Subject: Tending arm for press and moulding shops

We build loading equipment for small press shops and injection moulders and sell it through dealers. Their customers still move blanks by hand. We want a large floor-standing column SCARA arm with four axes, about 300 a year.

It must carry 15 kg, gripper included, at 1,402 mm from the column's axis, and lift it through 500 mm. The tool face must come down to 650 mm above the floor or lower. We need 260° of swing, a full turn at the tool and 50 N m about the tool's axis. With full load, the swing should reach 200°/s in any arm position and the lift 700 mm/s. Repeatability is ±0.05 mm.

The tool end goes between open dies. From 150 mm behind the tool's axis forward, everything from the tool face up must pass through an opening 100 mm high. Low beams limit the whole machine to 1.8 m.

Dealers have floor frames with M16 studs on a 360 mm square, and grippers to ISO 9409-1-50-4-M6. The gripper needs an 8 mm air line at 6 bar and twelve signal wires, carried inside the machine as far as possible.

The shops have oil mist and scale, so we ask for IP54. Mass should stay within 250 kg, for the dealers' small lift trucks, and the motors within 2.2 kW together. The dealers' fitters should be able to grease the lift without taking guards off.

The arm without its control cabinet should cost us no more than €9,000 to make.

**Design reasoning**

**What the arm has to hold**

The payload alone tilts the base with 15 × 9.81 × 1.402 = 206 N m. Allowing 19 kg for the upper arm with its drive and 10 kg for the forearm, the sum is about 430 N m. Fully stretched, the swing has to turn about 50 kg m², of which the payload is 15 × 1.402² = 29. The lift carries both arms, the payload and a carriage of about 17 kg: 61 kg, or 600 N.

**The swing under the lift**

I could fix the column and put the swing axis on the carriage. The lift would then also raise a 15 kg reducer and its motor, nearly a third more, and the column would stand in the way of a 260° swing. So the whole column turns on a pedestal. It gets ±145°.

The leads go up the swing axis, because a chain round the outside would need its own ring of space. That calls for a hollow reducer, with the motor off centre. I choose a 32.54:1 cycloidal unit behind a 31 to 76 tooth gear pair, 79.8:1 in all. The 750 W motor gives 2.39 × 79.8 = 191 N m before losses; I count on 160, and 480 at peak, which accelerates the stretched arm at 9.6 rad/s². The unit's bearings allow 1,764 N m of tilt against my 430. Nine lines twist over a straight 415 mm between two rubber inserts: 145° in 0.415 m is 349° a metre, just inside the full turn that robot cable allows.

The gears sit on the input side, where the reducer divides their play. Their 0.05 mm at a pitch radius of 47.5 mm becomes 0.05 / 47.5 / 32.54 × 1,402 = 0.045 mm at the tool.

**Raising 61 kg**

A toothed belt would lift fast, but if it broke the arm would fall. I use a 25 mm ball screw with a braked 750 W motor straight above it. The lead follows from the two limits. With 5 mm, 700 mm/s needs 8,400 rpm from a 5,000 rpm motor. With 20 mm, the rated push is 2.39 × 2π / 0.02 = 751 N before losses, which barely holds 600. With 10 mm I get 1,500 N, about 1,350 after losses, and 830 mm/s at 4,980 rpm. The brake holds 2,010 N. The motor in line brings the machine to 1,625 mm, so there is no need to belt it alongside.

Two size 25 rails carry four blocks, 100 mm apart in height. The tilting moment puts 430 / 0.1 / 2 = 2,150 N on each block, against a rating of 26.5 kN. The screw's upper end is held by a pair of angular contact bearings; its lower bearing can slide down in its seat as the screw warms.

**A thin end for the dies**

The upper arm is 765 mm and the forearm 637. At the elbow a 500 W motor drives an 80:1 strain wave unit directly. Its crossed roller bearing takes 580 N m; payload and forearm bring about 125.

A motor above the tool would add its 105 mm to the height between the dies. I set it back 252 mm and drive an input shaft by belt, 24 to 30 teeth, then a flat 100:1 strain wave unit: 125:1 in all. From tool face to the screw heads on the nose cover the end is 85 mm high. A 400 W motor would bring the four to 2.4 kW, so this one is 200 W. At 70% efficiency its 0.64 N m gives 0.64 × 125 × 0.7 = 56 N m; an 80:1 unit would leave 45, short of the 50. The price is speed: the tool turns at 288°/s instead of 360.

Four lines cross the elbow in a rolling loop between the arms, in a smooth nylon trough. It keeps them out of the dies' way, but bends the leads at 5.1 to 5.5 diameters, against a rating of 5.

**Iron below, aluminium beyond the carriage**

Foot, pedestal, column and carriage are iron sand castings, and the gear case is turned and milled from cast iron; both arms are A356 sand castings. The arms in iron would weigh 2.7 times as much for the same shape, all of it on the lift and the swing. At 300 a year a pattern pays and a die does not. Casting asks for 1° of draft, openings through which the cores are held, and stock on the milled seats. A welded column would save the pattern, but would need much more cutting and straightening for each machine.

The cost aim decides the outside. The round drum and the column's hood are 2 mm sheet, cut, bent and welded, so neither needs a mould. The sheet is aluminium, because steel would add 14 kg and break the weight limit. Turntable, column plate and cap are milled steel plate. Two pockets under the turntable's rim save another 5 kg; they lie outside the screws of column and reducer, and clear of the stop's dog. Motors, reducers, screw, rails, bellows and chain are bought.

**When an axis runs past its end**

At 300°/s the stretched arm holds 50 × 5.24² / 2 = 690 J. A steel dog meets one of two polyurethane buffers, at an estimated 60 kN. Rubber rings on the screw's supports catch the ball nut. The elbow has no room for enough rubber: a thin cap takes a slow touch, and in a fast crash the steel post under it bends and is replaced from below. The wrist has no stop.

**Building and servicing**

Pedestal and swing drive go together first, then turntable and column with its rails, then screw, carriage, cap and lift motor. The nut bracket is tightened last, with the nut at the upper support, so that it takes the screw's line. Then come the upper arm, chain and forearm. The leads are threaded from the motors down to the base before the lower bellows, near hood half and drum covers close the machine. The near hood half comes off alone. For greasing, a fitter pulls one oblong cap in the column's side, and the lift brings three nipples to it in turn.

**Check against the brief**

- Reach, stroke and payload: met, 1,402 mm, 500 mm and 15 kg by the loads above.
- Lowest tool face: met, 573 mm.
- Swing and tool turn: met, 290° and 360°.
- Torque at the tool: met by the sum, 56 N m. The 70% in it is assumed and must be measured: below 62.5% the torque misses 50, and the belt needs a higher ratio.
- Swing speed: met, 225°/s. With the elbow square the forearm pulls outward with 3.93² × 0.765 × (15 × 0.637 + 10 × 0.3) = 148 N m. At 300°/s that is 263, close to the elbow's peak of 285, so the controller holds the swing to 225 there.
- Lift speed: to be tested. The motor gives 830 mm/s, but 700 mm/s already turns the 25 mm screw at 4,200 rpm, and the ball nut's speed limit has to be confirmed. Standard nuts commonly allow 70,000 for diameter times speed, against 25 × 4,200 = 105,000 here; without a nut rated for that, screw and nut must change.
- Repeatability: to be tested. The gear play alone takes 0.045 mm, and one arc minute of lost motion, usual for a cycloidal reducer, is 0.41 mm at full reach. The makers' figures have to be summed first; if they are too high, points must be approached from one side only, or the swing needs an encoder on its output.
- Opening and height: met, 85 mm and 1,625 mm.
- Floor pattern: met, four 18 mm holes on a 360 mm square. Gripper pattern: met, four M6 threads on a 50 mm circle. The tool flange is turned to the standard's 63 mm over 6 mm at the tool face, so grippers can centre on its rim or in its 31.5 mm recess. The 2 mm above stay 74 across, or the notch for the wrist's zero pin would be lost.
- Air and twelve signals: met, with an 8 mm tube for 6 bar and a 12-pole socket. They run inside except where they pass through the chain beside the column, and end under the forearm, 307 and 355 mm behind the tool's axis; the gripper's own lines bridge the rest outside.
- IP54: missed for the whole machine. Pedestal and both arms are sealed for it, still to be tested; the drum is an open guard, and hood and bellows only lap. The drum can stay open, as the pedestal and reducer behind it are sealed themselves. The hood needs gaskets at its seams, soft lips against the bellows' edges and a trickle of clean air blowing out past them, then a test; air alone would not stop splashes in slits some 4 mm wide.
- Mass: to be weighed. My estimate is 247 kg for the pieces and 2 for leads and grease: 249 kg. With drum and hood of steel and a solid turntable it would be 249 + 14 + 5 = 268. One kilo is a thin margin for an estimate, and the swing's shock absorbers and the hood's seals and air, not counted yet, are likely to use it up, so the first machine must be weighed with them on. If it is too heavy, pockets in the solid foot, 31 kg, can take out more, but its stiffness has to be worked out first.
- Power: met on the nameplates, 750 + 750 + 500 + 200 W = 2.2 kW.
- Greasing the lift: met, the three nipples behind the cap feed all four blocks and the nut.
- €9,000: not costed. Sheet covers, sand castings and bought drives serve it, but the whole parts list has to be priced.

The weak spots are the tight elbow loop, the elbow post that a crash uses up, and the column's foot joint. The loop's leads need an endurance run over the elbow's full travel. A top-speed blow on the swing's stop can bring about 60 × 0.152 = 9 kN m, and friction under its six M10 screws holds only some 3.5. The two 8 mm dowels get the rest, about 5.5 / 0.14 = 39 kN each, which would shear such unhardened pins, and the same blow puts about 9 / 0.14 / 2 = 32 kN on each guide block, above its dynamic rating of 26.5 and close to the static one, some 36 for this size. Joint and guides need a crash test, and an inspection after any such blow. The swing needs hydraulic shock absorbers instead of rubber: 690 J spread evenly over 50 mm is 14 kN, or 2.1 kN m, which friction holds. Fitting them in may cost some of the 30° of spare swing.

The shock absorbers, the hood's gaskets, lips and air, and any pockets in the foot are not in the model below yet. The swing's stops and the hood's missing IP54 hold up its release, and so does the weight until the first machine has been on the scales. The other points still to be tested, measured or costed hold it up too.

design.py (build123d, millimetres) builds the pieces and their assembly, and ends with product, the parts list, where each made piece names the folder of its shop programs. Its other words: bodies: what moves as one, the first standing still; joins: how the copies of a body hold; joints: a tree, each at 0 in the pose drawn; couples: gears, screws, belts and cables; cables: drawn only; order: each copy with the way it comes from, and how far; show: about six seconds of the product at work; stands: false if it is held, hung or bolted down; mounted: what a wall, door or bench holds; slings: cloth or cord fast to two bodies; yearly: how many are made in a year; spec: the ratings, loads, sizes and flows of such a product; drives: what moves each axis; tools: tool points with their payload; unit: two parts of one bought reducer or screw. Part 1 of 5:

FILE: design.py
"""Four-axis column SCARA for press and moulding-machine tending: 15 kg, reach 1402, lift 500."""
import math
from collections import namedtuple
from functools import cache

from build123d import *


# ---------------------------------------------------------------- standards
PITCH = {3: 0.5, 4: 0.7, 5: 0.8, 6: 1, 8: 1.25, 10: 1.5, 12: 1.75}  # ISO 261
CLEARANCE = {3: 3.4, 4: 4.5, 5: 5.5, 6: 6.6, 8: 9, 10: 11, 12: 13.5}  # ISO 273, medium
HEAD = {3: 5.5, 4: 7, 5: 8.5, 6: 10, 8: 13, 10: 16, 12: 18}  # ISO 4762
COUNTERBORE = {3: 6, 4: 8, 5: 10, 6: 11, 8: 14, 10: 17.5, 12: 20}
COUNTERSINK = 2.24  # of the thread, ISO 10642
KEY = {12: (4, 1.8), 14: (5, 2.3), 17: (5, 2.3), 19: (6, 2.8)}  # DIN 6885: shaft, then width and depth in the hub
DRILL_POINT = 0.3  # of the diameter, at 118 degrees
DRAFT, MOULD_DRAFT, SHUT_OFF = 1, 0.5, 4
LEAD_IN = 0.5
SLOT_PLAY = 1  # a dowel's slot is so much longer than it is wide
FIXTURE_SINK = (13, 5)
PILOT_PLAY = 0.04  # off the diameter of a spigot
HUB_PLAY, FLANGE_PLAY = 0.12, 0.08  # off the two that enter a strain wave unit's output together with a dowel
GREASE_WAY_D, GREASE_THREAD_L, PORT_RING, PORT_RECESS = 9, 10, (6, 1.5), (9, 1.2)  # for DIN 71412 nipples and DIN 906 plugs, M10 x 1
UP, DOWN, FRONT, REAR, NEAR, FAR = (0, 0, 1), (0, 0, -1), (-1, 0, 0), (1, 0, 0), (0, -1, 0), (0, 1, 0)

# ---------------------------------------------------------------- axes
REACH, UPPER_ARM = 1402, 765
FOREARM = REACH - UPPER_ARM
J1_RANGE, ELBOW_RANGE, WRIST_RANGE, STROKE = 145, 135, 180, 500
LIFT_POSE = 130  # above the middle of the stroke

# ---------------------------------------------------------------- base
FOOT, FOOT_H, FOOT_CORNER = 420, 34, 15
FOOT_PAD, FOOT_STEP, FOOT_RECESS_R = 70, 5, 30
ANCHOR_SQUARE, ANCHOR_D, FLOOR_PIN_SQUARE, FLOOR_PIN_D = 360, 18, 320, 14
FOOT_WELL_D, FOOT_WELL_DEPTH, DRAIN_AT = 240, 16, (0, -70)
PEDESTAL_D, PEDESTAL_H, PEDESTAL_WALL = 284, 351, 10
SKIRT_D, SKIRT_H, SKIRT_TOP, SKIRT_PCD = 330, 24, 60, 300
DECK_T, DECK_BLEND, CASE_PILOT, CASE_PLAY, CASE_PCD = 26, 26, 226, 0.2, 258
HATCH_W, HATCH_H, HATCH_Z, HATCH_R = 140, 150, 215, 25
HATCH_X, HATCH_RIM, HATCH_T, GASKET_T, GASKET_GAP = -146, 15, 3, 2, 1.6
PORT_W, PORT_H, PORT_X, PORT_Z, PORT_RIM = 132, 128, 196, 108, (13, 18)
BOARD, BOARD_HOLES, BOARD_T, STANDOFF_H = (96, 56), (86, 46), 1.6, 8
BOARD_CORNER, BOARD_HOLE_D, BOARD_PLUG_AT, BOARD_PLUG_PITCH, BOARD_PLUG_H = 3, 3.2, (-33, 21), 10, 12  # a plug for each encoder
CELL_Y, CELL_PINS, CELL_PEG, CELL_PEG_D = -13, 52, (23.25, 6), 2.65  # holder for an AA cell
DRUM_D, DRUM_TOP, SHEET, SEAM = 390, 476, 2, 0.15
RING_D, RING_PCD, RING_SCREW_ANGLES = 419, 406, (-45, 0, 45)
DRUM_SCREW_ANGLE, DRUM_SCREW_MID, DRUM_SCREW_PITCH = 87.5, 250, 166
STRAP_T, STRAP_H, STRAP_ANGLE, PORT_NOTCH_ANGLE = 8, 346, 12, 21
PLUG_L, PLUG_W, PLUG_LIP, PLUG_H, DRUM_PLUG_Z = 54, 26, 3, 3, 438
MARK_W, MARK_H, MARK_T, MARK_NOTCH, MARK_STUD, MARK_STUD_PITCH, MARK_STUD_Z = 20, 10, 0.8, 2, (2, 4), 13, -7
PORT_PLATE_T, CONNECTOR_Y = 6, 35
EARTH_Y, EARTH_WASHER, LUG_T, LUG_L = -32, (5.3, 10, 1.2), 0.8, 20
HAN_W, HAN_L, HAN_FLANGE, HAN_HOLES, HAN_CUTOUT = 43, 93, 113, (32, 103), (35, 82)  # heavy-duty connector, size 16B
HAN_FLANGE_T, HAN_HOUSING_H, HAN_HOOD_H, HAN_HOOD_END, HAN_GLAND = 3, 34, 75, 81, (30, 26)

# ---------------------------------------------------------------- J1 drive
CASE_Z = FOOT_H + PEDESTAL_H
CASE_FLANGE_T, CASE_BOTTOM, CASE_FLOOR, CASE_TOP = 20, -21, -3, 46
RV_D, RV_FLANGE_T, RV_PILOT, RV_PCD, RV_DROP, RV_RISE, RV_RATIO = 222, 24, 182, 208, 18, 47, 32.54  # hollow cycloidal unit, size 50
RV_OUT_D, RV_OUT_PCD, RV_SPIGOT, RV_BORE, RV_INPUT_D, RV_INPUT_PCD, RV_INPUT_DROP = 150, 120, 80, 44, 76, 60, 35
RV_Z = CASE_Z + CASE_TOP
MODULE, PINION_TEETH, WHEEL_TEETH, GEAR_FACE, BACKLASH = 1.25, 31, 76, 12, 0.025  # off each gear; the flanks are ground after hardening
GEAR_CENTRES = MODULE * (PINION_TEETH + WHEEL_TEETH) / 2
WHEEL_RECESS, PINION_HUB, PINION_FACE, PINION_L = 2, 30, 14.5, 32.5
TUBE_D, TUBE_BORE, TUBE_L, TUBE_FLANGE, TUBE_FLANGE_T, TUBE_PCD = 40, 33, 128, 64, 5, 55
TUBE_COLLAR, TUBE_COLLAR_L, TUBE_GROOVE, TUBE_GROOVE_W, TUBE_GROOVE_Z = 43.9, 22, 40.8, 2.7, -17
SEAL_D, SEAL_W, GREASE_PLUG_Y, GREASE_IN_ANGLE, GREASE_OUT_AT = 52, 7, 68, 202.5, (52, 0)
POST_R, POST_ANGLE, POST_END, POST_FOOT_T, POST_LUG, POST_ROOT, POST_H, POST_SINK = 114, 36, (177, 30), 18, 30, 3, 71, 10.5
POST_SCREW_ANGLES, POST_PIN_ANGLE, STOP_PIN = (12, 30), 21, 12
J1_BUFFER_D, J1_BUFFER_L, J1_BUFFER_STUD, J1_BUFFER_X = 50, 50, 14, 152
DOG_R, DOG_NOSE, DOG_ANGLE, DOG_H, DOG_SINK, DOG_SCREWS, DOG_PIN_X, DOG_PIN = (128, 180), 15, 28, 53, 10, [(141, 0), (168, 16), (168, -16)], 160, 16
CLAMP, CLAMP_BORE, CLAMP_GAP, CLAMP_SINK, CLAMP_SCREWS, CLAMP_Z = (60, 46, 20), 35, 1, 6, [(23, 0), (-23, 0)], 100
INSERT_D, INSERT_L = 35.6, 24
ENTRY_D, ENTRY_T, ENTRY_BORE, ENTRY_EAR, ENTRY_Y, ENTRY_RING, ENTRY_GROOVE = 54, 8, 32, 16, 37, (44, 1.5), (44, 48, 1.2)
STAY_T, STAY_W, STAY_FOOT, STAY_SCREWS = 6, 60, 42, [(-54, 18), (-54, -18)]

# ---------------------------------------------------------------- turntable and column
TABLE_Z = RV_Z + RV_RISE
TABLE_D, TABLE_T, NOTCH_W, NOTCH_X, NOTCH_R = 392, 22, 50, 152, 9
TUBE_RECESS, TUBE_RECESS_D, TABLE_BORE, TABLE_SPIGOT_DEPTH = 10, 65, 44.5, 4
TABLE_POCKET_R, TABLE_POCKET_ANGLES, TABLE_POCKET_H, TABLE_POCKET_CORNER = (130, 188), (20, 140), 17, 10
PLATE_Z = TABLE_Z + TABLE_T
PLATE_T, PLATE_FRONT = 23, -91
COLUMN_Z = PLATE_Z + PLATE_T
HOOD_TOP, CAP_T, CAP_HALF = 1420, 18, 109
CAP_Z = HOOD_TOP - SHEET - CAP_T
COLUMN_H = CAP_Z - COLUMN_Z
HOOD_FRONT, HOOD_HALF, HOOD_BACK_R, HOOD_BACK_X, HOOD_ROLL, HOOD_LAND = -96, 116, 165, -35, 43, 3
HOOD_Z = PLATE_Z + 2
HOOD_H = HOOD_TOP - SHEET - HOOD_Z
WINDOW_HALF, WINDOW_TOP, LID_SLOT_HALF = 93.5, 1404, 42
HOOD_STRAP_ANGLE, HOOD_STRAP_Z = 12, (COLUMN_Z + 3, CAP_Z - 3)
HOOD_SCREW_X, HOOD_SCREW_Z, LID_SCREW_X, LID_SCREW_Y = (-56, 34), 511, (-57, 43), 55
EYE_X, EYE_Y, SIDE_CAP_X, SIDE_CAP_Z = 10, 70, -48, 954
BOX_FRONT, BOX_REAR, BOX_HALF, BOX_PARTING, WING_X, WING_IN = 17, 82, 109, 51, -76, 98
BOX_ROOM, BOX_END_T, BOX_OPENING = (46, 200), 30, (32, 64)
BOX_WINDOW, BOX_WINDOW_Z = (90, 130), (170, 440, 710)
HARNESS_NOTCH, HARNESS_SLOT, HARNESS_SLOT_Z, CAP_LEAD_AT = (64, 95), (24, 72), 742, (48, 16)
COLUMN_SCREWS = [(x, s * y) for x, y in ((34, 90), (66, 90), (66, 50)) for s in (1, -1)]
COLUMN_PINS = [(48, 70), (48, -70)]
PLATE_SCREWS = [(x, s * y) for x, y in ((-68, 68), (-42, 68), (109, 41), (112.5, 16)) for s in (1, -1)]
PLATE_PINS = [(0, 95), (0, -95)]
COLUMN_EARTH_AT = (-40, 720)
GREASE_X, GREASE_PORT_D, NIPPLE_SINK, ZERO_PIN = -58, 18, 14, 8  # behind the side cap

# ---------------------------------------------------------------- lift
SCREW_X, CARRIAGE_Z = -15, 1097
SEAT_X, RAIL_Y, RAIL_L, RAIL_PITCH, RAIL_PAD_W, RAIL_SHOULDER = 14, 70, 760, 60, 33, 4
RAIL_Z = CARRIAGE_Z - LIFT_POSE
RAIL_W, RAIL_H, RAIL_SINK, BLOCK_H, BLOCK_W, BLOCK_L, BLOCK_STEEL_L, BLOCK_GAP, BLOCK_HOLES = 23, 22, 9, 40, 48, 84, 58, 5.5, 35  # profile rail, size 25
BLOCK_Z = 50  # above and below the carriage's middle
SCREW_D, SCREW_LEAD, JOURNAL, DRIVE_END = 25, 10, 20, 17
NUT_D, NUT_L, NUT_FLANGE, NUT_FLANGE_T, NUT_FLATS, NUT_PCD, NUT_SINK, NUT_Z = 40, 85, 66, 12, 48, 51, 6.5, -14  # holes to DIN 69051, counterbored
NUT_ANGLES = (45, 90, 135, 225, 270, 315)
SUPPORT_W, SUPPORT_H, SUPPORT_SHOULDER, SUPPORT_SCREWS, SUPPORT_GRIP, COVER_SCREWS, COVER_T = 86, 40, 10, (68, 20), 18, 42, 6
SUPPORT_HALF = SEAT_X - SCREW_X
BEARING_D, BEARING_W, BUFFER_D, BUFFER_RECESS, BUFFER_OUT, OVERRUN = 47, 14, 40, 5, 25, 3
SUPPORT_BORE, SUPPORT_RELIEF, SUPPORT_PLAY, COVER_GAP = 28, 1, 0.5, 0.8
FLOAT, RACE_DEPTH, CIRCLIP_GROOVE, CIRCLIP_T, TAIL_L, UNDERCUT = 2, 1.5, (19, 1.3), 1.2, 20, (18.4, 1.5)  # the lower bearing slides in its seat as the screw warms
TOP_SUPPORT_Z = RAIL_Z + STROKE / 2 + NUT_Z + NUT_L - NUT_FLANGE_T + OVERRUN + BUFFER_OUT
LOW_SUPPORT_Z = RAIL_Z - STROKE / 2 + NUT_Z - NUT_FLANGE_T - OVERRUN - BUFFER_OUT
THREAD_Z = LOW_SUPPORT_Z - SUPPORT_SHOULDER - FLOAT
THREAD_L = TOP_SUPPORT_Z + SUPPORT_SHOULDER - THREAD_Z
LOCK_THREAD, DRIVE_END_L, COUPLING_D, COUPLING_L, COUPLING_Z, COUPLING_SCREW = 13, 21, 40, 50, 1356, 13
CARRIAGE_HALF, CARRIAGE_UP, CARRIAGE_DOWN = 96, 106, 119
CARRIAGE_WEB_X, CARRIAGE_CHANNEL, CARRIAGE_POCKET, BLOCK_GRIP = -50, 90, (84, 130, 24), 18
BRACKET_W, BRACKET_H, BRACKET_REAR, BRACKET_SCREWS = 80, 40, 26, (60, 24)
BELLOWS_W, BELLOWS_FRONT, BELLOWS_DEPTH, BELLOWS_FRAME_T, BELLOWS_LEDGE = 190, -89, 43, 2, 5
UPPER_FOLDS, LOWER_FOLDS, BELLOWS_SKIRT_H, BELLOWS_SCREW_X, BELLOWS_SCREW_Y = 6, 14, 25, -83, 50
PACKED_FOLDS, PACKED_PITCH = 3, 3  # they lie flat under the cap until the arm goes down
CHAIN_Y, CHAIN_W, CHAIN_T, CHAIN_R, CHAIN_X, CHAIN_Z = 130, 58, 30, 93, -86, 1154
CHAIN_MOVING_Z, CHAIN_FIXED_Z, CHAIN_WALL, CHAIN_BOSS, CHAIN_BOSS_H = 1074, 900, 1.4, 10, (4, 9)
CHAIN_SCREW_Y, CHAIN_SCREW_Z, DUCT_SCREW_Z = (145, 173), 1084, (910, 930)
LEADS_Y, LEADS_TURN_Z, LEADS_TURN_W, LEADS_WINDOW = 154.5, 1021, 56, (46, 20)
LEAD_CLAMP, LEAD_SLOT, LEAD_SLOT_Z, LEAD_CLAMP_PITCH, DUCT_CLAMP_Z, HOLDER_CLAMP_Z = (62, 16, 25), (45, 8), 15, 54, 870, 1064
DUCT_X, DUCT_Z = (-14, 76), (695, 940)
HOLDER_T, HOLDER_Z, HOLDER_FAR, HOLDER_FOOT, GUIDE, GUIDE_SCREW_Z = 3, (1054, 1137), 211, 56, (30, 21, 32), (1130, 1112)
GUARD_Z = 984

# ---------------------------------------------------------------- upper arm, measured from the elbow's axis and the arm's underside
ARM_Z, ARM_HALF, ARM_H, ARM_ROOT_H, ARM_RAMP_X = 1039, 87, 91, 117, 345
ROOT_X = UPPER_ARM + PLATE_FRONT
ROOT_T, ROOT_STEP, ROOT_HALF, ROOT_STEP_HALF, ROOT_CORNER, ROOT_BLEND = 23, 7, 100, 91, 6, 5
ROOT_MID = CARRIAGE_Z - ARM_Z
ROOT_SCREWS = [(y, z) for y in (-80, 0, 80) for z in (-85, 85)]
ROOT_PINS = [(-40, 85), (40, -85)]
ROOT_GRIP, ROOT_CORE_D = 11, 60
ARM_WALL, ARM_RIB_X, ARM_RIB_T, ARM_RIB_H = 7, (345, 500), 8, (4, 10)
ELBOW_SEAT, ELBOW_SEAT_T, ELBOW_POCKET, ELBOW_ROOM = 50, 15, 142, 146
ARM_COVER_END, ARM_COVER_T, ARM_COVER_CORNER, ARM_COVER_SCREWS, ARM_COVER_SLOT = 135, 1.5, 6, [(-79, 0), (125, 45), (125, -45)], (68, 24)
STOP_X, ELBOW_BUFFER, GLAND_X, UNDER_PAD, UNDER_PAD_H = 175, (28, 42, 25), 255, (130, 46), 2
STOP_Z, STOP_BASE, STOP_CORNER, STOP_PLAY, STOP_PAD, STOP_SCREWS = 62, (48, 64, 14), 8, 0.1, (62, 76), (32, 48)
STOP_HEAD, STOP_HEAD_R, STOP_NECK, STOP_ROOT, STOP_SKIN = (22, 36, 19), 3, 16, 5, 3
ARM_HATCH_X, ARM_HATCH, ARM_CLAMP_AT, ELBOW_ZERO_AT, ELBOW_GASKET_T = 105, (46, 74), (118, -44), (-80, 0), 1.5
ELBOW_LEAD_AT, GROMMET_HOLE, GROMMET_D = (72, 58), 18, 22
SIDE_PAD_Y, SIDE_PAD_X, SIDE_SLOT, HOLDER_SCREWS, ARM_EARTH_AT = 89, (510, 626), (24, 58), [(612, 25), (612, 70)], (557, 55)
FELT_D, FELT_T, FELT_TRACK_D, ARM_BORE = 141, 3.5, 146, 135
SIDE_SLOT_AT = (UPPER_ARM + CHAIN_X - CHAIN_R - LEADS_TURN_W, 43)
ADAPTER_T = 21

# ---------------------------------------------------------------- forearm, measured from the elbow's axis and the forearm's underside
FORE_Z, FORE_H, FORE_ELBOW_R, FORE_NOSE_HALF, FORE_NOSE, FORE_NOSE_R = 975, 59, 71.5, 58.5, 59, 37
FORE_WALL, FORE_FLOOR, FORE_ROOF, HUB_D, HUB_ROOT, HUB_GRIP, HUB_CORE = 6.5, 8, 8, 70, 3, 76, (30, 16)
CUP_D, CUP_FLOOR, CUP_LEDGE_D, CUP_LEDGE = 133, 7, 93, 13  # the cup and the hub's side are milled
TROUGH_R, TROUGH_STEP_R, TROUGH_WALL, TROUGH_FLOOR, TROUGH_STEP, TROUGH_H, TROUGH_EXIT, TROUGH_EXIT_H, TROUGH_PEG_D = (37, 64.5), 51, 1, 1.5, 8, 66, (199, 257), 19, 6.2
LOOP_LID_Z, LOOP_LID_T, LOOP_LID_STEP_R, LOOP_LID_STEP, LOOP_LID_ENTRY, LOOP_LID_PCD, LOOP_LID_GRIP, LOOP_GAP = 1062.8, 1, 45.5, 3.3, (-32, 27), 122, 4, 1.5
STRIKE_X, STRIKE_Y, ZERO_POST_D, FORE_CLAMP_X = (-185, -140), 52, 16, -195
WRIST_SEAT, WRIST_POCKET, NOSE_OPENING = 10, 89, 132
MOTOR_OPENING, FLOOR_OPENINGS = (60, 46), [(-350, 240, 80), (-120, 60, 84)]
BELT_PITCH, BELT_W, BELT_TEETH, MOTOR_PULLEY_TEETH, WRIST_PULLEY_TEETH = 5, 9, 128, 24, 30  # HTD 5M
BELT_CENTRES, BELT_Z, PULLEY_W, PULLEY_FLANGE_T, MOTOR_PULLEY_BOSS = 252.45, 43.5, 14, 1.5, 2
WRIST_MOTOR_X = BELT_CENTRES - FOREARM
MOTOR_PLATE, MOTOR_PLATE_SCREWS, MOTOR_PLATE_TRAVEL = (116, 62, 6), (100, 46), 5
WRIST_LEAD_AT, FORE_EARTH_AT = (WRIST_MOTOR_X + 40, 43), (WRIST_MOTOR_X + 42, 0)
NOSE_COVER_END, NOSE_COVER_SCREWS = -487, [(-688, 0), (-630, 50.5), (-630, -50.5), (-495, 0)]
BELLY_COVER_END, BELLY_SCREW_X, BELLY_SCREW_INSET = -497, (-485, -425, -165, 10), 11
USER_SOCKET_X, USER_AIR_AT = -282, (-330, 26)
HOUSING_FLANGE_T, HOUSING_H, HOUSING_HUB, HOUSING_FLOOR, HOUSING_SHOULDER, SMALL_BEARING = 8.5, 14.5, 70, 12.5, 5.5, (12, 21, 5)
BRIDGE_D, BRIDGE_BORE, BRIDGE_ROOM, BRIDGE_RIM_H, BRIDGE_BOSS, BRIDGE_H, BRIDGE_WINDOW, BRIDGE_PCD = 66, 54, 17, 20, 30, 24, 52, 60
RETAINER_D, RETAINER_BORE, RETAINER_T, RETAINER_PCD, RETAINER_GAP = 42, 18.5, 3, 32, 0.1
WAVE_WASHER, WAVE_WASHER_H = (17.3, 20.6, 0.25), 1
SHAFT_COLLAR, SHAFT_COLLAR_T, SHAFT_TAIL, SHAFT_L, SPACER = 14.5, 3, 22.5, 23.5, (15, 7)
FLANGE_D, FLANGE_T, FLANGE_NECK, FLANGE_H = 74, 8, 60, 16
TOOL_PCD, TOOL_RECESS, TOOL_RECESS_DEPTH, TOOL_PIN, TOOL_RIM, TOOL_RIM_H = 50, 31.5, 6, 6, 63, 6  # ISO 9409-1-50-4-M6
WRIST_ZERO_Y, WRIST_ZERO_PIN = 39.5, (12, 4)  # a stepped pin lies in the flange's notch and enters the forearm

# ---------------------------------------------------------------- bought drives
Motor = namedtuple("Motor", "frame length flange corner flats edge pilot pcd screw shaft shaft_l rotor stack brake plugs collar")
J1_MOTOR = Motor(80, 200, 10, 6, 43, 0.5, 70, 90, 6, 19, 35, 48, 70, 40, (187, 162), 0)
LIFT_MOTOR = Motor(80, 207, 10, 6, 43, 0.5, 70, 90, 6, 19, 35, 41, 70, 40, (194, 169), 0)
ELBOW_MOTOR = Motor(80, 193, 10, 1.5, 34, 3, 70, 90, 6, 19, 35, 41, 56, 40, (167, 137), 7)
WRIST_MOTOR = Motor(60, 105, 7, 3, 31, 2, 50, 70, 5, 14, 30, 29, 38, 0, (98, 40), 0)
PANEL_T, PANEL_LAND, PANEL_DROP, PANEL_NOTCH = 1.5, 2.5, 3, (3, 60)
PILOT_H, SOCKET_D, SOCKET_L, COLLAR_D, MOTOR_PLUG_D, MOTOR_PLUG_L = 3, 16, 7, 21, 19, 19
MOTOR_SHOULDER, HUB_RELIEF = 4, 2  # a shaft's shoulder is so much wider than its end
MOTOR_RING, MOTOR_GROOVE = (74, 1.5), (74, 78, 1.2)  # in the face round the pilot
Wave = namedtuple("Wave", "d flange pcd count screw body drop out_d out_t out_pcd out_screw recess teeth_d spigot spigot_h shaft hub")
ELBOW_WAVE = Wave(138, 19, 125, 12, 6, 113, 27, 80, 16, 55, 10, 26, 81, 110, 6, 19, (4.5, 37))  # strain wave unit, size 32
WRIST_WAVE = Wave(86, 12, 78, 8, 4, 70, 16, 52, 10, 42, 4, 20, 62, 66, 3.5, 12, (-0.5, 10.5))  # flat strain wave unit, size 25
ELBOW_RATIO, WRIST_RATIO = 80, 100
HUB_H = ARM_Z + ELBOW_SEAT - ELBOW_WAVE.drop - FORE_Z


# ================================================================ features
Holes = namedtuple("Holes", "kind d depth at way through sink pitch spare along", defaults=[None])


def drilled(d, depth, at, way=DOWN, through=True):
    return Holes("drill", d, depth, at, way, through, None, None, 0)


def reamed(d, depth, at, way=DOWN, through=False, spare=1.5):
    return Holes("ream", d, depth, at, way, through, None, None, spare)


def slotted(d, depth, at, centre, way=DOWN):
    """A dowel or spigot at centre places the piece, and a dowel in this slot clocks it. The slot points at the centre, so the distance between the two may scatter."""
    return Holes("slot", d, depth, [at], way, False, None, None, 0, tuple(Vector(centre) - Vector(at)))


def doweled(d, depth, pair, way=DOWN):
    """For two dowels that stand in the other piece: a hole and a slot."""
    return [reamed(d, depth, pair[:1], way), slotted(d, depth, *pair[::-1], way)]


def slot_mouth(slot):
    return Plane(slot.at[0], x_dir=slot.along, z_dir=slot.way)


def tapped(d, depth, at, way=DOWN, through=False, pitch=None, spare_turns=3):
    return Holes("tap", d, depth, at, way, through, None, pitch or PITCH[d], spare_turns * (pitch or PITCH[d]))


def counterbored(m, sink, depth, at, way=DOWN):
    return Holes("drill", CLEARANCE[m], depth, at, way, True, (COUNTERBORE[m], sink), None, 0)


def grease_way(length, at, way, sink=None):
    """A drilling whose mouth takes a nipple or a plug."""
    return [drilled(GREASE_WAY_D, length, at, way, through=False), tapped(10, GREASE_THREAD_L + (sink[1] if sink else 0), at, way, pitch=1)._replace(sink=sink)]


def grease_port(d, depth, at, way=DOWN):
    """A drilling from a joint face, with a recess for the O-ring that seals it."""
    return drilled(d, depth, at, way, through=False)._replace(sink=PORT_RECESS)


def fixture_holes(at, way, depth, near=False, far=False, sink=FIXTURE_SINK):
    """For the screws that hold a piece on the mill's plate; a sink at the near or the far end takes their heads below a face that is milled."""
    back = tuple(-w for w in way)
    ends = [(at, way)] * near + [([tuple(p + depth * w for p, w in zip(point, way)) for point in at], back)] * far
    return [drilled(CLEARANCE[6], depth, at, way), *(drilled(*sink, *end, through=False) for end in ends)]


def pilot_of(holes):
    """Diameter and depth of the drill that goes first."""
    return holes.d - {"tap": holes.pitch, "ream": 0.2, "slot": 0.5, "drill": 0}[holes.kind], holes.depth + (0 if holes.through else holes.spare)


def circle_of(d, count, start=0.0, centre=(0, 0)):
    return [polar(d / 2, start + k * 360 / count, centre) for k in range(count)]


def polar(r, angle, centre=(0, 0)):
    return centre[0] + r * math.cos(math.radians(angle)), centre[1] + r * math.sin(math.radians(angle))


def grid_of(w, h, centre=(0, 0)):
    return [(centre[0] + i * w / 2, centre[1] + j * h / 2) for i, j in ((1, 1), (-1, 1), (-1, -1), (1, -1))]


def at_z(points, z):
    return [(x, y, z) for x, y in points]


def at_x(points, x):
    return [(x, y, z) for y, z in points]


def chamfered(points):
    """A profile whose corners (r, z, chamfer) are broken."""
    out = []
    for k, point in enumerate(points):
        if len(point) == 2:
            out.append(point)
            continue
        for other in (points[k - 1], points[(k + 1) % len(points)]):
            f = point[2] / math.dist(point[:2], other[:2])
            out.append((point[0] + f * (other[0] - point[0]), point[1] + f * (other[1] - point[1])))
    return out


def spun(points):
    return Solid.revolve(Face(Wire.make_polygon([(r, 0, z) for r, z in chamfered(points)])), 360, Axis.Z)


def turned(points, mode=Mode.ADD):
    """A revolve about z of a profile of (radius, z)."""
    add(spun(points), mode=mode)


def disc(d, z0, z1, at=((0, 0),), mode=Mode.ADD):
    with Locations(*at_z(at, (z0 + z1) / 2)):
        Cylinder(d / 2, abs(z1 - z0), mode=mode)


def ring(bore, d, z0, z1, mode=Mode.ADD):
    turned([(bore / 2, z0), (d / 2, z0), (d / 2, z1), (bore / 2, z1)], mode)


def block(x0, x1, y0, y1, z0, z1, mode=Mode.ADD):
    with Locations(((x0 + x1) / 2, (y0 + y1) / 2, (z0 + z1) / 2)):
        Box(abs(x1 - x0), abs(y1 - y0), abs(z1 - z0), mode=mode)


def seat(d, z0, z1, at=(0, 0), lead=LEAD_IN):
    """A bore from its mouth at z0 to z1, with a lead-in."""
    with Locations(at):
        turned([(0, z0), (d / 2 + lead, z0), (d / 2, z0 + math.copysign(lead, z1 - z0)), (d / 2, z1), (0, z1)], Mode.SUBTRACT)


def rounded(plane, w, h, r, amount, taper=0, mode=Mode.ADD):
    """A prism of a rounded rectangle; with r half its width, of a slot."""
    with BuildSketch(plane) as sketch:
        if 2 * r < min(w, h):
            RectangleRounded(w, h, r)
        else:
            SlotOverall(max(w, h), min(w, h), rotation=90 * (h > w))
    extrude(sketch.sketch, amount=amount, taper=taper, mode=mode)


def facing(origin, way):
    """A plane that looks along way, with its own y upward if it stands."""
    return Plane(origin, x_dir=REAR if way in (UP, DOWN) else Vector(UP).cross(Vector(way)), z_dir=way)


def cut_holes(*groups, above=0.0):
    for holes in groups:
        r, (pilot, depth) = holes.d / 2, pilot_of(holes)
        if holes.kind == "slot":
            with BuildSketch(slot_mouth(holes).offset(-above)) as slot:
                SlotOverall(holes.d + SLOT_PLAY, holes.d)
            extrude(slot.sketch, holes.depth + above, dir=holes.way, mode=Mode.SUBTRACT)
            r = pilot / 2
        if holes.sink:
            mouth = [(holes.sink[0] / 2, -above), (holes.sink[0] / 2, holes.sink[1]), (r, holes.sink[1])]
        elif holes.kind == "ream":
            mouth = [(r + LEAD_IN + above, -above), (r, LEAD_IN)]
        else:
            mouth = [(r, -above)]
        if holes.through:
            floor = [(r, holes.depth), (0, holes.depth)]
        else:
            floor = dict.fromkeys([(r, holes.depth), (pilot / 2, holes.depth), (pilot / 2, depth), (0, depth + DRILL_POINT * pilot)])
        with Locations(*(Plane(at, z_dir=holes.way).location for at in holes.at)):
            turned([(0, -above), *mouth, *floor], Mode.SUBTRACT)


def keyway(shaft, z0, z1):
    """A hub's keyway, toward +x."""
    w, depth = KEY[shaft]
    block(0, shaft / 2 + depth, -w / 2, w / 2, z0, z1, Mode.SUBTRACT)


def hub_relief(shaft, z, way):
    """The end at z of a hub on a motor's shaft is turned down to the shaft's shoulder, so that it runs clear of the standing shield."""
    ring(shaft + MOTOR_SHOULDER, 2 * shaft, z, z + way[2] * HUB_RELIEF, Mode.SUBTRACT)


def key_floor(shaft):
    w, depth = KEY[shaft]
    return shaft / 2 + depth - 0.3 - w


def key(shaft, z0, z1, mode=Mode.ADD):
    """A parallel key in its shaft, toward +x, or the pocket for it."""
    w = KEY[shaft][0]
    rounded(facing((key_floor(shaft), 0, (z0 + z1) / 2), REAR), w, abs(z1 - z0), w / 2, w, mode=mode)


def sector(r0, r1, a0, a1, z0, z1, mode=Mode.ADD):
    with BuildSketch(Plane.XZ.rotated((0, 0, a0))) as wall:
        Polygon((r0, z0), (r1, z0), (r1, z1), (r0, z1), align=None)
    revolve(wall.sketch.faces(), Axis.Z, a1 - a0, mode=mode)


def involute_gear(teeth, z0, z1):
    pitch_r = MODULE * teeth / 2
    base_r, tip_r, root_r = pitch_r * math.cos(math.radians(20)), pitch_r + MODULE, pitch_r - 1.25 * MODULE
    roll = lambda r: math.sqrt(max(r * r / base_r ** 2 - 1, 0)) - math.acos(min(base_r / r, 1))
    half = lambda r: math.degrees((math.pi * MODULE / 2 - BACKLASH) / (2 * pitch_r) + roll(pitch_r) - roll(r))
    foot_r = root_r + 0.3 * MODULE
    edges = []
    for k in range(teeth):
        a, step = k * 360 / teeth, 360 / teeth
        at = lambda r, angle: (*polar(r, angle), z0)
        root = half(foot_r) + math.degrees(0.2 * MODULE / root_r)
        for s in (-1, 1):
            edges.append(Edge.make_three_point_arc(*(at(r, a + s * half(r)) for r in (foot_r, pitch_r, tip_r))))
            edges.append(Edge.make_line(at(root_r, a + s * root), at(foot_r, a + s * half(foot_r))))
        edges.append(Edge.make_line(at(tip_r, a - half(tip_r)), at(tip_r, a + half(tip_r))))
        edges.append(Edge.make_line(at(root_r, a + root), at(root_r, a + step - root)))
    extrude(Face(Wire(edges)), amount=z1 - z0, dir=UP)


def motor_groove(z, way, at=(0, 0)):
    """For the O-ring under a motor's flange."""
    with Locations(at):
        ring(*MOTOR_GROOVE[:2], z, z + way[2] * MOTOR_GROOVE[2], Mode.SUBTRACT)


def channel(w, depth, h):
    """Bent sheet, open toward -y."""
    with BuildPart() as part:
        with BuildSketch():
            for inset, mode in ((0, Mode.ADD), (SHEET, Mode.SUBTRACT)):
                RectangleRounded(w - 2 * inset, 2 * (depth - inset), 2 * SHEET - inset, mode=mode)
            split(bisect_by=Plane.XZ, keep=Keep.BOTTOM)
        extrude(amount=h)
    return part.part


def o_ring_seat(d, cord):
    """Radius and depth of the corner groove that squeezes an O-ring round a spigot of diameter d by a fifth."""
    return d / 2 + 1.4 * cord, 0.8 * cord


# ================================================================ base
PEDESTAL_PINS = circle_of(SKIRT_PCD, 2, 90)
PEDESTAL_SCREWS = circle_of(SKIRT_PCD, 8, 22.5)
RING_SCREWS = [polar(RING_PCD / 2, a + side) for side in (0, 180) for a in RING_SCREW_ANGLES]
FOOT_GRIP, WELL_Z = 15, FOOT_H - FOOT_WELL_DEPTH
FOOT_HOLES = [
    drilled(ANCHOR_D, FOOT_H - FOOT_STEP, at_z(grid_of(ANCHOR_SQUARE, ANCHOR_SQUARE), FOOT_H - FOOT_STEP)),
    reamed(FLOOR_PIN_D, FOOT_H - FOOT_STEP, at_z(grid_of(FLOOR_PIN_SQUARE, FLOOR_PIN_SQUARE), FOOT_H - FOOT_STEP), through=True),
    tapped(5, 10, at_z(RING_SCREWS, FOOT_H)),
    tapped(5, 8, at_z(STAY_SCREWS, WELL_Z)),
    tapped(10, WELL_Z - FOOT_STEP, at_z([DRAIN_AT], WELL_Z), through=True, pitch=1),
    reamed(10, 13, at_z(PEDESTAL_PINS, FOOT_H)),
    counterbored(12, FOOT_H - FOOT_STEP - FOOT_GRIP, FOOT_H - FOOT_STEP, at_z(PEDESTAL_SCREWS, FOOT_STEP), UP)]


FOOT_FIXTURE = fixture_holes(at_z(circle_of(DRUM_D - 32, 4, 22.5), FOOT_H), DOWN, FOOT_H - FOOT_STEP, True)


def foot_outline():
    with BuildSketch() as outline:
        Rectangle(FOOT, FOOT)
        chamfer(outline.vertices(), FOOT_CORNER)
    return outline.sketch


def foot_casting(stock=0.0):
    with BuildPart() as foot:
        extrude(Pos(0, 0, FOOT_STEP) * foot_outline(), amount=FOOT_H - FOOT_STEP + stock, taper=DRAFT)
        with BuildSketch(Plane.XY.offset(FOOT_STEP)):
            add(foot_outline())
            Rectangle(FOOT - 2 * FOOT_PAD, 2 * FOOT, mode=Mode.SUBTRACT)
            Rectangle(2 * FOOT, FOOT - 2 * FOOT_PAD, mode=Mode.SUBTRACT)
        extrude(amount=-FOOT_STEP - stock, taper=DRAFT)
        turned([(0, WELL_Z), (FOOT_WELL_D / 2 - FOOT_WELL_DEPTH, WELL_Z), (FOOT_WELL_D / 2 + stock, FOOT_H + stock), (0, FOOT_H + stock)], Mode.SUBTRACT)
    return foot.part


def make_foot():
    with BuildPart() as foot:
        add(foot_casting())
        for x, y in grid_of(FOOT, FOOT):
            rounded(Plane.XY.offset(FOOT_H).shift_origin((x, y, FOOT_H)), 2 * FOOT_PAD, 2 * FOOT_PAD, FOOT_RECESS_R, -FOOT_STEP, mode=Mode.SUBTRACT)
        cut_holes(*FOOT_HOLES, *FOOT_FIXTURE)
    return foot.part


CASE_SCREWS = circle_of(CASE_PCD, 8)
CASE_PIN = [polar(CASE_PCD / 2, 67.5)]
HATCH_SCREWS = grid_of(HATCH_W + HATCH_RIM, HATCH_H / 2) + grid_of(HATCH_W / 2, HATCH_H + HATCH_RIM)
HATCH_PAD = (HATCH_W + 2 * HATCH_RIM, HATCH_H + 2 * HATCH_RIM, HATCH_R + HATCH_RIM)
PORT_SCREWS = [(0, s * (PORT_H / 2 - 8)) for s in (1, -1)] + [(s * (PORT_W / 2 - 5), 0) for s in (1, -1)]
PEDESTAL_HOLES = [
    tapped(12, 24, at_z(PEDESTAL_SCREWS, 0), UP),
    *doweled(10, 13, at_z(PEDESTAL_PINS, 0), UP),
    tapped(10, 19, at_z(CASE_SCREWS, PEDESTAL_H)),
    reamed(STOP_PIN, 13, at_z(CASE_PIN, PEDESTAL_H)),
    tapped(4, 10, [(PORT_X, y, PORT_Z - FOOT_H + z) for y, z in PORT_SCREWS], FRONT),
    tapped(4, 10, [(HATCH_X, y, HATCH_Z + z) for y, z in HATCH_SCREWS], REAR)]


PEDESTAL_FIXTURE = fixture_holes(at_z(circle_of(SKIRT_D - 23, 4, 37) + circle_of(SKIRT_D - 23, 4, 53), 0), UP, SKIRT_TOP, True, sink=(17, 5))


def pedestal_outside(stock=0.0):
    r = PEDESTAL_D / 2
    with BuildPart() as body:
        turned([(0, -stock), (SKIRT_D / 2, -stock), (SKIRT_D / 2, SKIRT_H), (r, SKIRT_TOP), (r, PEDESTAL_H + stock), (0, PEDESTAL_H + stock)])
        for x, z, pad, way in ((PORT_X + stock, PORT_Z - FOOT_H, (PORT_W + 2, PORT_H, 8), FRONT), (HATCH_X - stock, HATCH_Z, HATCH_PAD, REAR)):
            rounded(facing((x, 0, z), way), *pad, abs(x) - r + 4 * PEDESTAL_WALL, taper=-DRAFT)
    return body.part


def pedestal_room(stock=0.0, prints=1.0):
    r, top = PEDESTAL_D / 2 - PEDESTAL_WALL, PEDESTAL_H - DECK_T
    with BuildPart() as room:
        turned([(0, -prints), (r - PEDESTAL_WALL, -prints), (r - PEDESTAL_WALL, SKIRT_H), (r, SKIRT_TOP), (r, top - DECK_BLEND), (CASE_PILOT / 2 - stock, top + stock * DECK_BLEND / (r - CASE_PILOT / 2)),
                (CASE_PILOT / 2 - stock, PEDESTAL_H + prints), (0, PEDESTAL_H + prints)])
        rounded(facing((0, 0, HATCH_Z), FRONT), HATCH_W, HATCH_H, HATCH_R, prints - HATCH_X)
        rounded(facing((0, 0, PORT_Z - FOOT_H), REAR), PORT_W - 2 * PORT_RIM[0], PORT_H - 2 * PORT_RIM[1], 6, PORT_X + prints)
    return room.part


def make_pedestal():
    with BuildPart() as pedestal:
        add(pedestal_outside())
        add(pedestal_room(), mode=Mode.SUBTRACT)
        seat(CASE_PILOT, PEDESTAL_H, PEDESTAL_H - 5)
        cut_holes(*PEDESTAL_HOLES, *PEDESTAL_FIXTURE)
    return pedestal.part


HATCH_COVER_HOLES = [tapped(3, HATCH_T, at_z(grid_of(*BOARD_HOLES), HATCH_T), through=True)]


def hatch_blank(t):
    with BuildPart() as plate:
        rounded(Plane.XY, *HATCH_PAD, t)
        disc(CLEARANCE[4], 0, t, HATCH_SCREWS, Mode.SUBTRACT)
    return plate.part


def make_hatch_cover():  # it carries the battery board on its inside
    with BuildPart() as cover:
        add(hatch_blank(HATCH_T))
        cut_holes(*HATCH_COVER_HOLES)
    return cover.part


def make_hatch_gasket():
    with BuildPart() as gasket:
        add(hatch_blank(GASKET_T))
        rounded(Plane.XY, HATCH_W, HATCH_H, HATCH_R, GASKET_T, mode=Mode.SUBTRACT)
    return gasket.part


DRUM_Z = FOOT_H + SHEET
MARK_STUD_ANGLES = [180 + s * math.degrees(MARK_STUD_PITCH / DRUM_D) for s in (1, -1)]
DRUM_SCREW_Z = [DRUM_SCREW_MID + k * DRUM_SCREW_PITCH for k in (-1, 0, 1)]
PLUG_HOLE = (PLUG_L - 2 * PLUG_LIP, PLUG_W - 2 * PLUG_LIP)
PORT_NOTCH_H = PORT_Z + PORT_H / 2 + 4 - DRUM_Z


def stud_holes(d, depth, r, z, through=True):
    """For the two studs of a zero plate."""
    return [drilled(d, depth, [(*polar(r, a), z)], (*polar(-1, a), 0), through) for a in MARK_STUD_ANGLES]


DRUM_STUD_HOLES = stud_holes(MARK_STUD[0], 2 * SHEET, DRUM_D / 2, DRUM_TOP - DRUM_Z + MARK_STUD_Z)


def make_front_drum_cover():
    with BuildPart() as cover:
        sector(DRUM_D / 2 - SHEET, DRUM_D / 2, 90 + SEAM, 270 - SEAM, 0, DRUM_TOP - DRUM_Z)
        rounded(facing((0, 0, DRUM_PLUG_Z - DRUM_Z), FRONT), PLUG_HOLE[1], PLUG_HOLE[0], PLUG_W, DRUM_D, mode=Mode.SUBTRACT)
        cut_holes(*DRUM_STUD_HOLES)
    return cover.part


def make_rear_drum_cover():
    with BuildPart() as cover:
        sector(DRUM_D / 2 - SHEET, DRUM_D / 2, SEAM - 90, 90 - SEAM, 0, DRUM_TOP - DRUM_Z)
        sector(DRUM_D / 4, DRUM_D, -PORT_NOTCH_ANGLE, PORT_NOTCH_ANGLE, 0, PORT_NOTCH_H, Mode.SUBTRACT)
        for a in (DRUM_SCREW_ANGLE, -DRUM_SCREW_ANGLE):
            cut_holes(drilled(CLEARANCE[5], 2 * SHEET, [(*polar(DRUM_D / 2, a), z - DRUM_Z) for z in DRUM_SCREW_Z], (*polar(-1, a), 0)))
    return cover.part


def make_drum_ring():
    with BuildPart() as ring:
        sector(DRUM_D / 2 - SHEET - 4, RING_D / 2, SEAM - 90, 90 - SEAM, 0, SHEET)
        disc(CLEARANCE[5], 0, SHEET, RING_SCREWS[:3], Mode.SUBTRACT)
    return ring.part


STRAP_R = DRUM_D / 2 - SHEET
STRAP_HOLES = [tapped(5, STRAP_T + 1, [(*polar(STRAP_R, DRUM_SCREW_ANGLE), z - DRUM_SCREW_MID) for z in DRUM_SCREW_Z], (*polar(-1, DRUM_SCREW_ANGLE), 0), through=True)]


def make_drum_strap():
    with BuildPart() as strap:
        sector(STRAP_R - STRAP_T, STRAP_R, 90 - STRAP_ANGLE / 2, 90 + STRAP_ANGLE / 2, -STRAP_H / 2, STRAP_H / 2)
        cut_holes(*STRAP_HOLES)
    return strap.part


MARK_ANGLE, MARK_STUD_HOLE, TABLE_MARK_Z = math.degrees(MARK_W / DRUM_D), MARK_STUD[0] + 0.2, 2


def make_zero_plate():
    with BuildPart() as plate:
        sector(DRUM_D / 2, DRUM_D / 2 + MARK_T, 180 - MARK_ANGLE, 180 + MARK_ANGLE, -MARK_H, 0)
        with BuildSketch(Plane.YZ):
            Polygon((-MARK_NOTCH / 2, 0), (0, -MARK_NOTCH), (MARK_NOTCH / 2, 0), align=None)
        extrude(amount=DRUM_D, both=True, mode=Mode.SUBTRACT)
        cut_holes(*stud_holes(MARK_STUD_HOLE, 2 * MARK_T, DRUM_D / 2 + MARK_T, MARK_STUD_Z))
    return plate.part


HAN_SCREWS = [p for s in (1, -1) for p in grid_of(*HAN_HOLES, (s * CONNECTOR_Y, 0))]
AIR_HOLE = 14
PORT_PLATE_HOLES = [tapped(4, PORT_PLATE_T, at_z(HAN_SCREWS, PORT_PLATE_T), through=True),
                    drilled(CLEARANCE[4], PORT_PLATE_T, at_z(PORT_SCREWS, PORT_PLATE_T)),
                    tapped(5, PORT_PLATE_T, [(0, EARTH_Y, PORT_PLATE_T)], through=True)]

def port_plate_blank():
    with BuildPart() as plate:
        rounded(Plane.XY, PORT_W + 2, PORT_H, 6, PORT_PLATE_T)
        for s in (1, -1):
            rounded(Plane((s * CONNECTOR_Y, 0, 0)), *HAN_CUTOUT, 3, PORT_PLATE_T, mode=Mode.SUBTRACT)
        disc(AIR_HOLE + 0.4, 0, PORT_PLATE_T, mode=Mode.SUBTRACT)
    return plate.part


def make_connector_plate():
    with BuildPart() as plate:
        add(port_plate_blank())
        cut_holes(*PORT_PLATE_HOLES)
    return plate.part


def make_battery_board():
    with BuildPart() as board:
        rounded(Plane.XY, *BOARD, BOARD_CORNER, BOARD_T)
        disc(BOARD_HOLE_D, 0, BOARD_T, grid_of(*BOARD_HOLES), Mode.SUBTRACT)
        disc(CELL_PEG_D, 0, BOARD_T, [(-s * CELL_PEG[0], CELL_Y + s * CELL_PEG[1]) for s in (1, -1)], Mode.SUBTRACT)
    return board.part


# ================================================================ J1 drive
RV_SCREWS = circle_of(RV_PCD, 8, 22.5)
RV_OUT_SCREWS = circle_of(RV_OUT_PCD, 8, 22.5)
RV_OUT_PIN = [polar(RV_OUT_PCD / 2, 180)]
WHEEL_SCREWS = circle_of(RV_INPUT_PCD, 6)
POST_SCREWS = [polar(CASE_PCD / 2, s * a) for a in POST_SCREW_ANGLES for s in (1, -1)]
POST_PINS = [polar(CASE_PCD / 2, s * POST_PIN_ANGLE) for s in (1, -1)]
J1_MOTOR_AT = (-GEAR_CENTRES, 0)
# Grease goes in at the nipple on the case's rim and rises through the reducer until it shows at the plug in the turntable's notch; the two plugs in the floor drain it.
GREASE_PLUGS = [(0, GREASE_PLUG_Y), (0, -GREASE_PLUG_Y)]
GREASE_IN = (*polar(PEDESTAL_D / 2, GREASE_IN_ANGLE), CASE_FLANGE_T / 2)
PINION_HOLE = 46
RV_RING = o_ring_seat(RV_PILOT, 2)
CASE_OUTSIDE = [((CASE_PILOT - CASE_PLAY) / 2, CASE_BOTTOM, 1), ((CASE_PILOT - CASE_PLAY) / 2, 0), (PEDESTAL_D / 2, 0, LEAD_IN), (PEDESTAL_D / 2, CASE_FLANGE_T, 1),
                (CASE_PILOT / 2, CASE_FLANGE_T), (CASE_PILOT / 2, CASE_TOP, 1)]
CASE_INSIDE = [(RV_RING[0], CASE_TOP), (RV_RING[0], CASE_TOP - RV_RING[1]), (RV_PILOT / 2, CASE_TOP - RV_RING[1], 0.3), (RV_PILOT / 2, CASE_FLOOR), (SEAL_D / 2, CASE_FLOOR, LEAD_IN),
               (SEAL_D / 2, CASE_FLOOR - SEAL_W), (TUBE_D / 2 + 1, CASE_FLOOR - SEAL_W), (TUBE_D / 2 + 1, CASE_BOTTOM)]
CASE_HOLES = [
    counterbored(10, 11, CASE_FLANGE_T, at_z(CASE_SCREWS, CASE_FLANGE_T)),
    tapped(10, CASE_FLANGE_T, at_z(POST_SCREWS, CASE_FLANGE_T), through=True),
    reamed(STOP_PIN, CASE_FLANGE_T, at_z(POST_PINS, CASE_FLANGE_T), through=True),
    tapped(8, 19, at_z(RV_SCREWS, CASE_TOP)),
    reamed(STOP_PIN, 13, at_z(CASE_PIN, 0), UP),
    tapped(6, 12, at_z(circle_of(J1_MOTOR.pcd, 4, 45, J1_MOTOR_AT), CASE_BOTTOM), UP),
    *grease_way((PEDESTAL_D - RV_PILOT) / 2 + 1, [GREASE_IN], (*polar(-1, GREASE_IN_ANGLE), 0)),
    tapped(10, CASE_FLOOR - CASE_BOTTOM, at_z(GREASE_PLUGS, CASE_BOTTOM), UP, through=True, pitch=1)]


def make_gear_case():
    with BuildPart() as case:
        turned(CASE_OUTSIDE + CASE_INSIDE)
        motor_groove(CASE_BOTTOM, UP, J1_MOTOR_AT)
        seat(J1_MOTOR.pilot, CASE_BOTTOM, CASE_BOTTOM + PILOT_H + 1, J1_MOTOR_AT, 0.3)
        disc(PINION_HOLE, CASE_BOTTOM, CASE_FLOOR, [J1_MOTOR_AT], Mode.SUBTRACT)
        cut_holes(*CASE_HOLES)
    return case.part


def angle_section(t, upright, foot):
    """Bent sheet: the outer corner at the origin, the upright along +y, the foot along -x."""
    with BuildSketch() as section:
        Polygon((0, 0), (0, upright), (-t, upright), (-t, t), (-foot, t), (-foot, 0), align=None)
        for corner, r in (((0, 0, 0), 2 * t), ((-t, t, 0), t)):
            fillet(section.vertices().sort_by_distance(corner)[0], r)
    return section.sketch


STAY_L = CLAMP_Z + CLAMP[2] / 2 - WELL_Z
STAY_FOOT_HOLES = [(x + CLAMP[1] / 2, y) for x, y in STAY_SCREWS]
STAY_HOLES = [tapped(5, STAY_T, [(0, STAY_L - CLAMP[2] / 2, z) for z, _ in CLAMP_SCREWS], FRONT, through=True)]


def make_harness_stay():
    with BuildPart() as stay:
        extrude(angle_section(STAY_T, STAY_L, STAY_FOOT), amount=STAY_W / 2, both=True)
        cut_holes(drilled(CLEARANCE[5], STAY_T, [(x, 0, z) for x, z in STAY_FOOT_HOLES], FAR), *STAY_HOLES)
    return stay.part


def make_harness_insert():  # a clamp squeezes it on all nine leads, which it grips and seals; a knife slits each hole to the outside
    with BuildPart() as insert:
        turned([(0, 0), (INSERT_D / 2, 0, 1), (INSERT_D / 2, INSERT_L), (0, INSERT_L)])
        for line in LINES.values():
            disc(line.d, 0, INSERT_L, [line.tube], Mode.SUBTRACT)
    return insert.part


WHEEL_HOLES = [counterbored(5, 5.5, GEAR_FACE - WHEEL_RECESS, at_z(WHEEL_SCREWS, 0), UP)]


def make_centre_gear():
    with BuildPart() as gear:
        involute_gear(WHEEL_TEETH, 0, GEAR_FACE)
        disc(RV_BORE, 0, GEAR_FACE, mode=Mode.SUBTRACT)
        seat(RV_INPUT_D, GEAR_FACE, GEAR_FACE - WHEEL_RECESS)
        cut_holes(*WHEEL_HOLES)
    return gear.part


def make_pinion():
    with BuildPart() as pinion:
        involute_gear(PINION_TEETH, PINION_L - PINION_FACE, PINION_L)
        disc(PINION_HUB, 0, PINION_L - PINION_FACE)
        hub_relief(J1_MOTOR.shaft, 0, UP)
        seat(J1_MOTOR.shaft, 0, PINION_L)
        keyway(J1_MOTOR.shaft, 0, PINION_L)
    return pinion.part


TUBE_SCREWS = circle_of(TUBE_PCD, 4, 45)
TUBE_OUTSIDE = [(TUBE_D / 2 - 0.6, -TUBE_L), (TUBE_D / 2, 2 - TUBE_L), (TUBE_D / 2, -TUBE_COLLAR_L), (TUBE_COLLAR / 2, -TUBE_COLLAR_L, 1), (TUBE_COLLAR / 2, 0),
                (TUBE_FLANGE / 2, 0, LEAD_IN), (TUBE_FLANGE / 2, TUBE_FLANGE_T, LEAD_IN)]
TUBE_INSIDE = [(TUBE_BORE / 2, TUBE_FLANGE_T, 1), (TUBE_BORE / 2, -TUBE_L, 1)]
TUBE_HOLES = [drilled(CLEARANCE[4], TUBE_FLANGE_T, at_z(TUBE_SCREWS, TUBE_FLANGE_T))]


def make_cable_tube():
    with BuildPart() as tube:
        turned(TUBE_OUTSIDE + TUBE_INSIDE)
        ring(TUBE_GROOVE, TUBE_FLANGE, TUBE_GROOVE_Z, TUBE_GROOVE_Z + TUBE_GROOVE_W, Mode.SUBTRACT)
        cut_holes(*TUBE_HOLES)
    return tube.part


# J1's stop: 50 kg m2 bring 390 J at the rated speed and 690 at the top; a buffer takes that in half its length, with about 60 kN, which dowels carry.
J1_BUFFER_Z = POST_H - J1_BUFFER_D / 2
POST_HOLES = [
    counterbored(10, POST_SINK, POST_FOOT_T, at_z(POST_SCREWS, POST_FOOT_T)),
    reamed(STOP_PIN, POST_FOOT_T, at_z(POST_PINS, 0), UP, through=True),
    tapped(10, POST_LUG, [(J1_BUFFER_X, POST_LUG / 2, J1_BUFFER_Z)], NEAR, through=True)]


def stop_post_casting(stock=0.0):
    (x, y), rim = POST_END, PEDESTAL_D / 2 + 1
    with BuildPart() as post:
        with BuildSketch(Plane.XY.offset(-stock)):
            with BuildLine():
                Polyline(polar(POST_R, -POST_ANGLE), polar(rim, -POST_ANGLE), (x, -y), (x, y), polar(rim, POST_ANGLE), polar(POST_R, POST_ANGLE))
                ThreePointArc(*(polar(POST_R, a) for a in (POST_ANGLE, 0, -POST_ANGLE)))
            make_face()
        extrude(amount=POST_H + stock, dir=UP, taper=DRAFT)
        with BuildSketch(Plane.YZ) as steps:
            Polygon((POST_LUG / 2 + 1.5 * stock, POST_FOOT_T), (rim, POST_FOOT_T), (rim, POST_H), (POST_LUG / 2 + stock, POST_H), align=None)
            fillet(steps.vertices().group_by(Axis.Y)[0].sort_by(Axis.X)[0], POST_ROOT)
            mirror(about=Plane.YZ)
        extrude(amount=x, mode=Mode.SUBTRACT)
    return post.part


def make_stop_post():
    with BuildPart() as post:
        add(stop_post_casting())
        cut_holes(*POST_HOLES)
    return post.part


DOG_HOLES = [counterbored(10, DOG_SINK, DOG_H, at_z(DOG_SCREWS, DOG_H)), reamed(DOG_PIN, 20, [(DOG_PIN_X, 0, 0)], UP)]


def make_stop_dog():  # its flanks lie square to a buffer at half its stroke
    wide = DOG_NOSE / 2 + (DOG_R[1] - DOG_R[0]) * math.tan(math.radians(DOG_ANGLE))
    with BuildPart() as dog:
        with BuildSketch() as outline:
            Polygon((DOG_R[0], -DOG_NOSE / 2), (DOG_R[1], -wide), (DOG_R[1], wide), (DOG_R[0], DOG_NOSE / 2), align=None)
            fillet(outline.vertices(), 2)
        extrude(amount=DOG_H)
        cut_holes(*DOG_HOLES)
    return dog.part


TABLE_GRIP = 11
TABLE_HOLES = [
    counterbored(10, TABLE_T - TABLE_GRIP, TABLE_T, at_z(RV_OUT_SCREWS, TABLE_T)),
    tapped(12, TABLE_T, at_z(PLATE_SCREWS, TABLE_T), through=True),
    reamed(10, 13, at_z(PLATE_PINS, TABLE_T)),
    tapped(4, TABLE_T - TUBE_RECESS - 4, at_z(TUBE_SCREWS, TABLE_T - TUBE_RECESS), through=True),
    slotted(8, 11, *at_z([*RV_OUT_PIN, (0, 0)], 0), UP),
    tapped(10, 14.5, [(-x, y, 0) for x, y in DOG_SCREWS], UP, spare_turns=2),
    reamed(DOG_PIN, 13, [(-DOG_PIN_X, 0, 0)], UP),
    grease_port(5, TABLE_T / 2, at_z([GREASE_OUT_AT], 0), UP),
    *grease_way(NOTCH_X - GREASE_OUT_AT[0] + 2, [(NOTCH_X, 0, TABLE_T / 2)], FRONT),
    *stud_holes(MARK_STUD[0], MARK_STUD[1] + 1, TABLE_D / 2, TABLE_MARK_Z - MARK_STUD_Z, through=False)]


TABLE_FIXTURE = fixture_holes(at_z(grid_of(110, 200), 0), UP, TABLE_T, True, True)


def make_turntable():
    with BuildPart() as table:
        turned([(TABLE_BORE / 2, 0), (TABLE_D / 2, 0), (TABLE_D / 2, TABLE_T, LEAD_IN), (TABLE_BORE / 2, TABLE_T)])
        rounded(Plane((TABLE_D / 2, 0, 0)), TABLE_D - 2 * NOTCH_X, NOTCH_W, NOTCH_R, TABLE_T, mode=Mode.SUBTRACT)
        for s in (1, -1):  # the rim's two sides carry nothing, and are pocketed from below
            with BuildPart(mode=Mode.SUBTRACT) as pocket:
                sector(*TABLE_POCKET_R, *sorted(s * a for a in TABLE_POCKET_ANGLES), 0, TABLE_POCKET_H)
                fillet(pocket.edges().filter_by(Axis.Z), TABLE_POCKET_CORNER)
        seat(RV_SPIGOT, 0, TABLE_SPIGOT_DEPTH)
        seat(TUBE_RECESS_D, TABLE_T, TABLE_T - TUBE_RECESS)
        cut_holes(*TABLE_HOLES, *TABLE_FIXTURE)
    return table.part


# ================================================================ column
def column_outline(front, half, back_r, corner=0.0):
    """A square front and a curved back."""
    x = HOOD_BACK_X + math.sqrt(back_r ** 2 - half ** 2)
    with BuildSketch() as outline:
        with BuildLine():
            Polyline((x, half), (front, half), (front, -half), (x, -half))
            ThreePointArc((x, -half), (HOOD_BACK_X + back_r, 0), (x, half))
        make_face()
        if corner:
            fillet(outline.vertices(), corner)
    return outline.sketch


PLATE_HALF = HOOD_HALF - SHEET - 0.1
PLATE_OUTLINE = (PLATE_FRONT, PLATE_HALF, HOOD_BACK_R - SHEET - 1, 3)
BELLOWS_SCREWS = [(BELLOWS_SCREW_X, s * BELLOWS_SCREW_Y) for s in (1, -1)]
PLATE_GRIP, ENTRY_SCREWS = 10, [(0, ENTRY_Y), (0, -ENTRY_Y)]
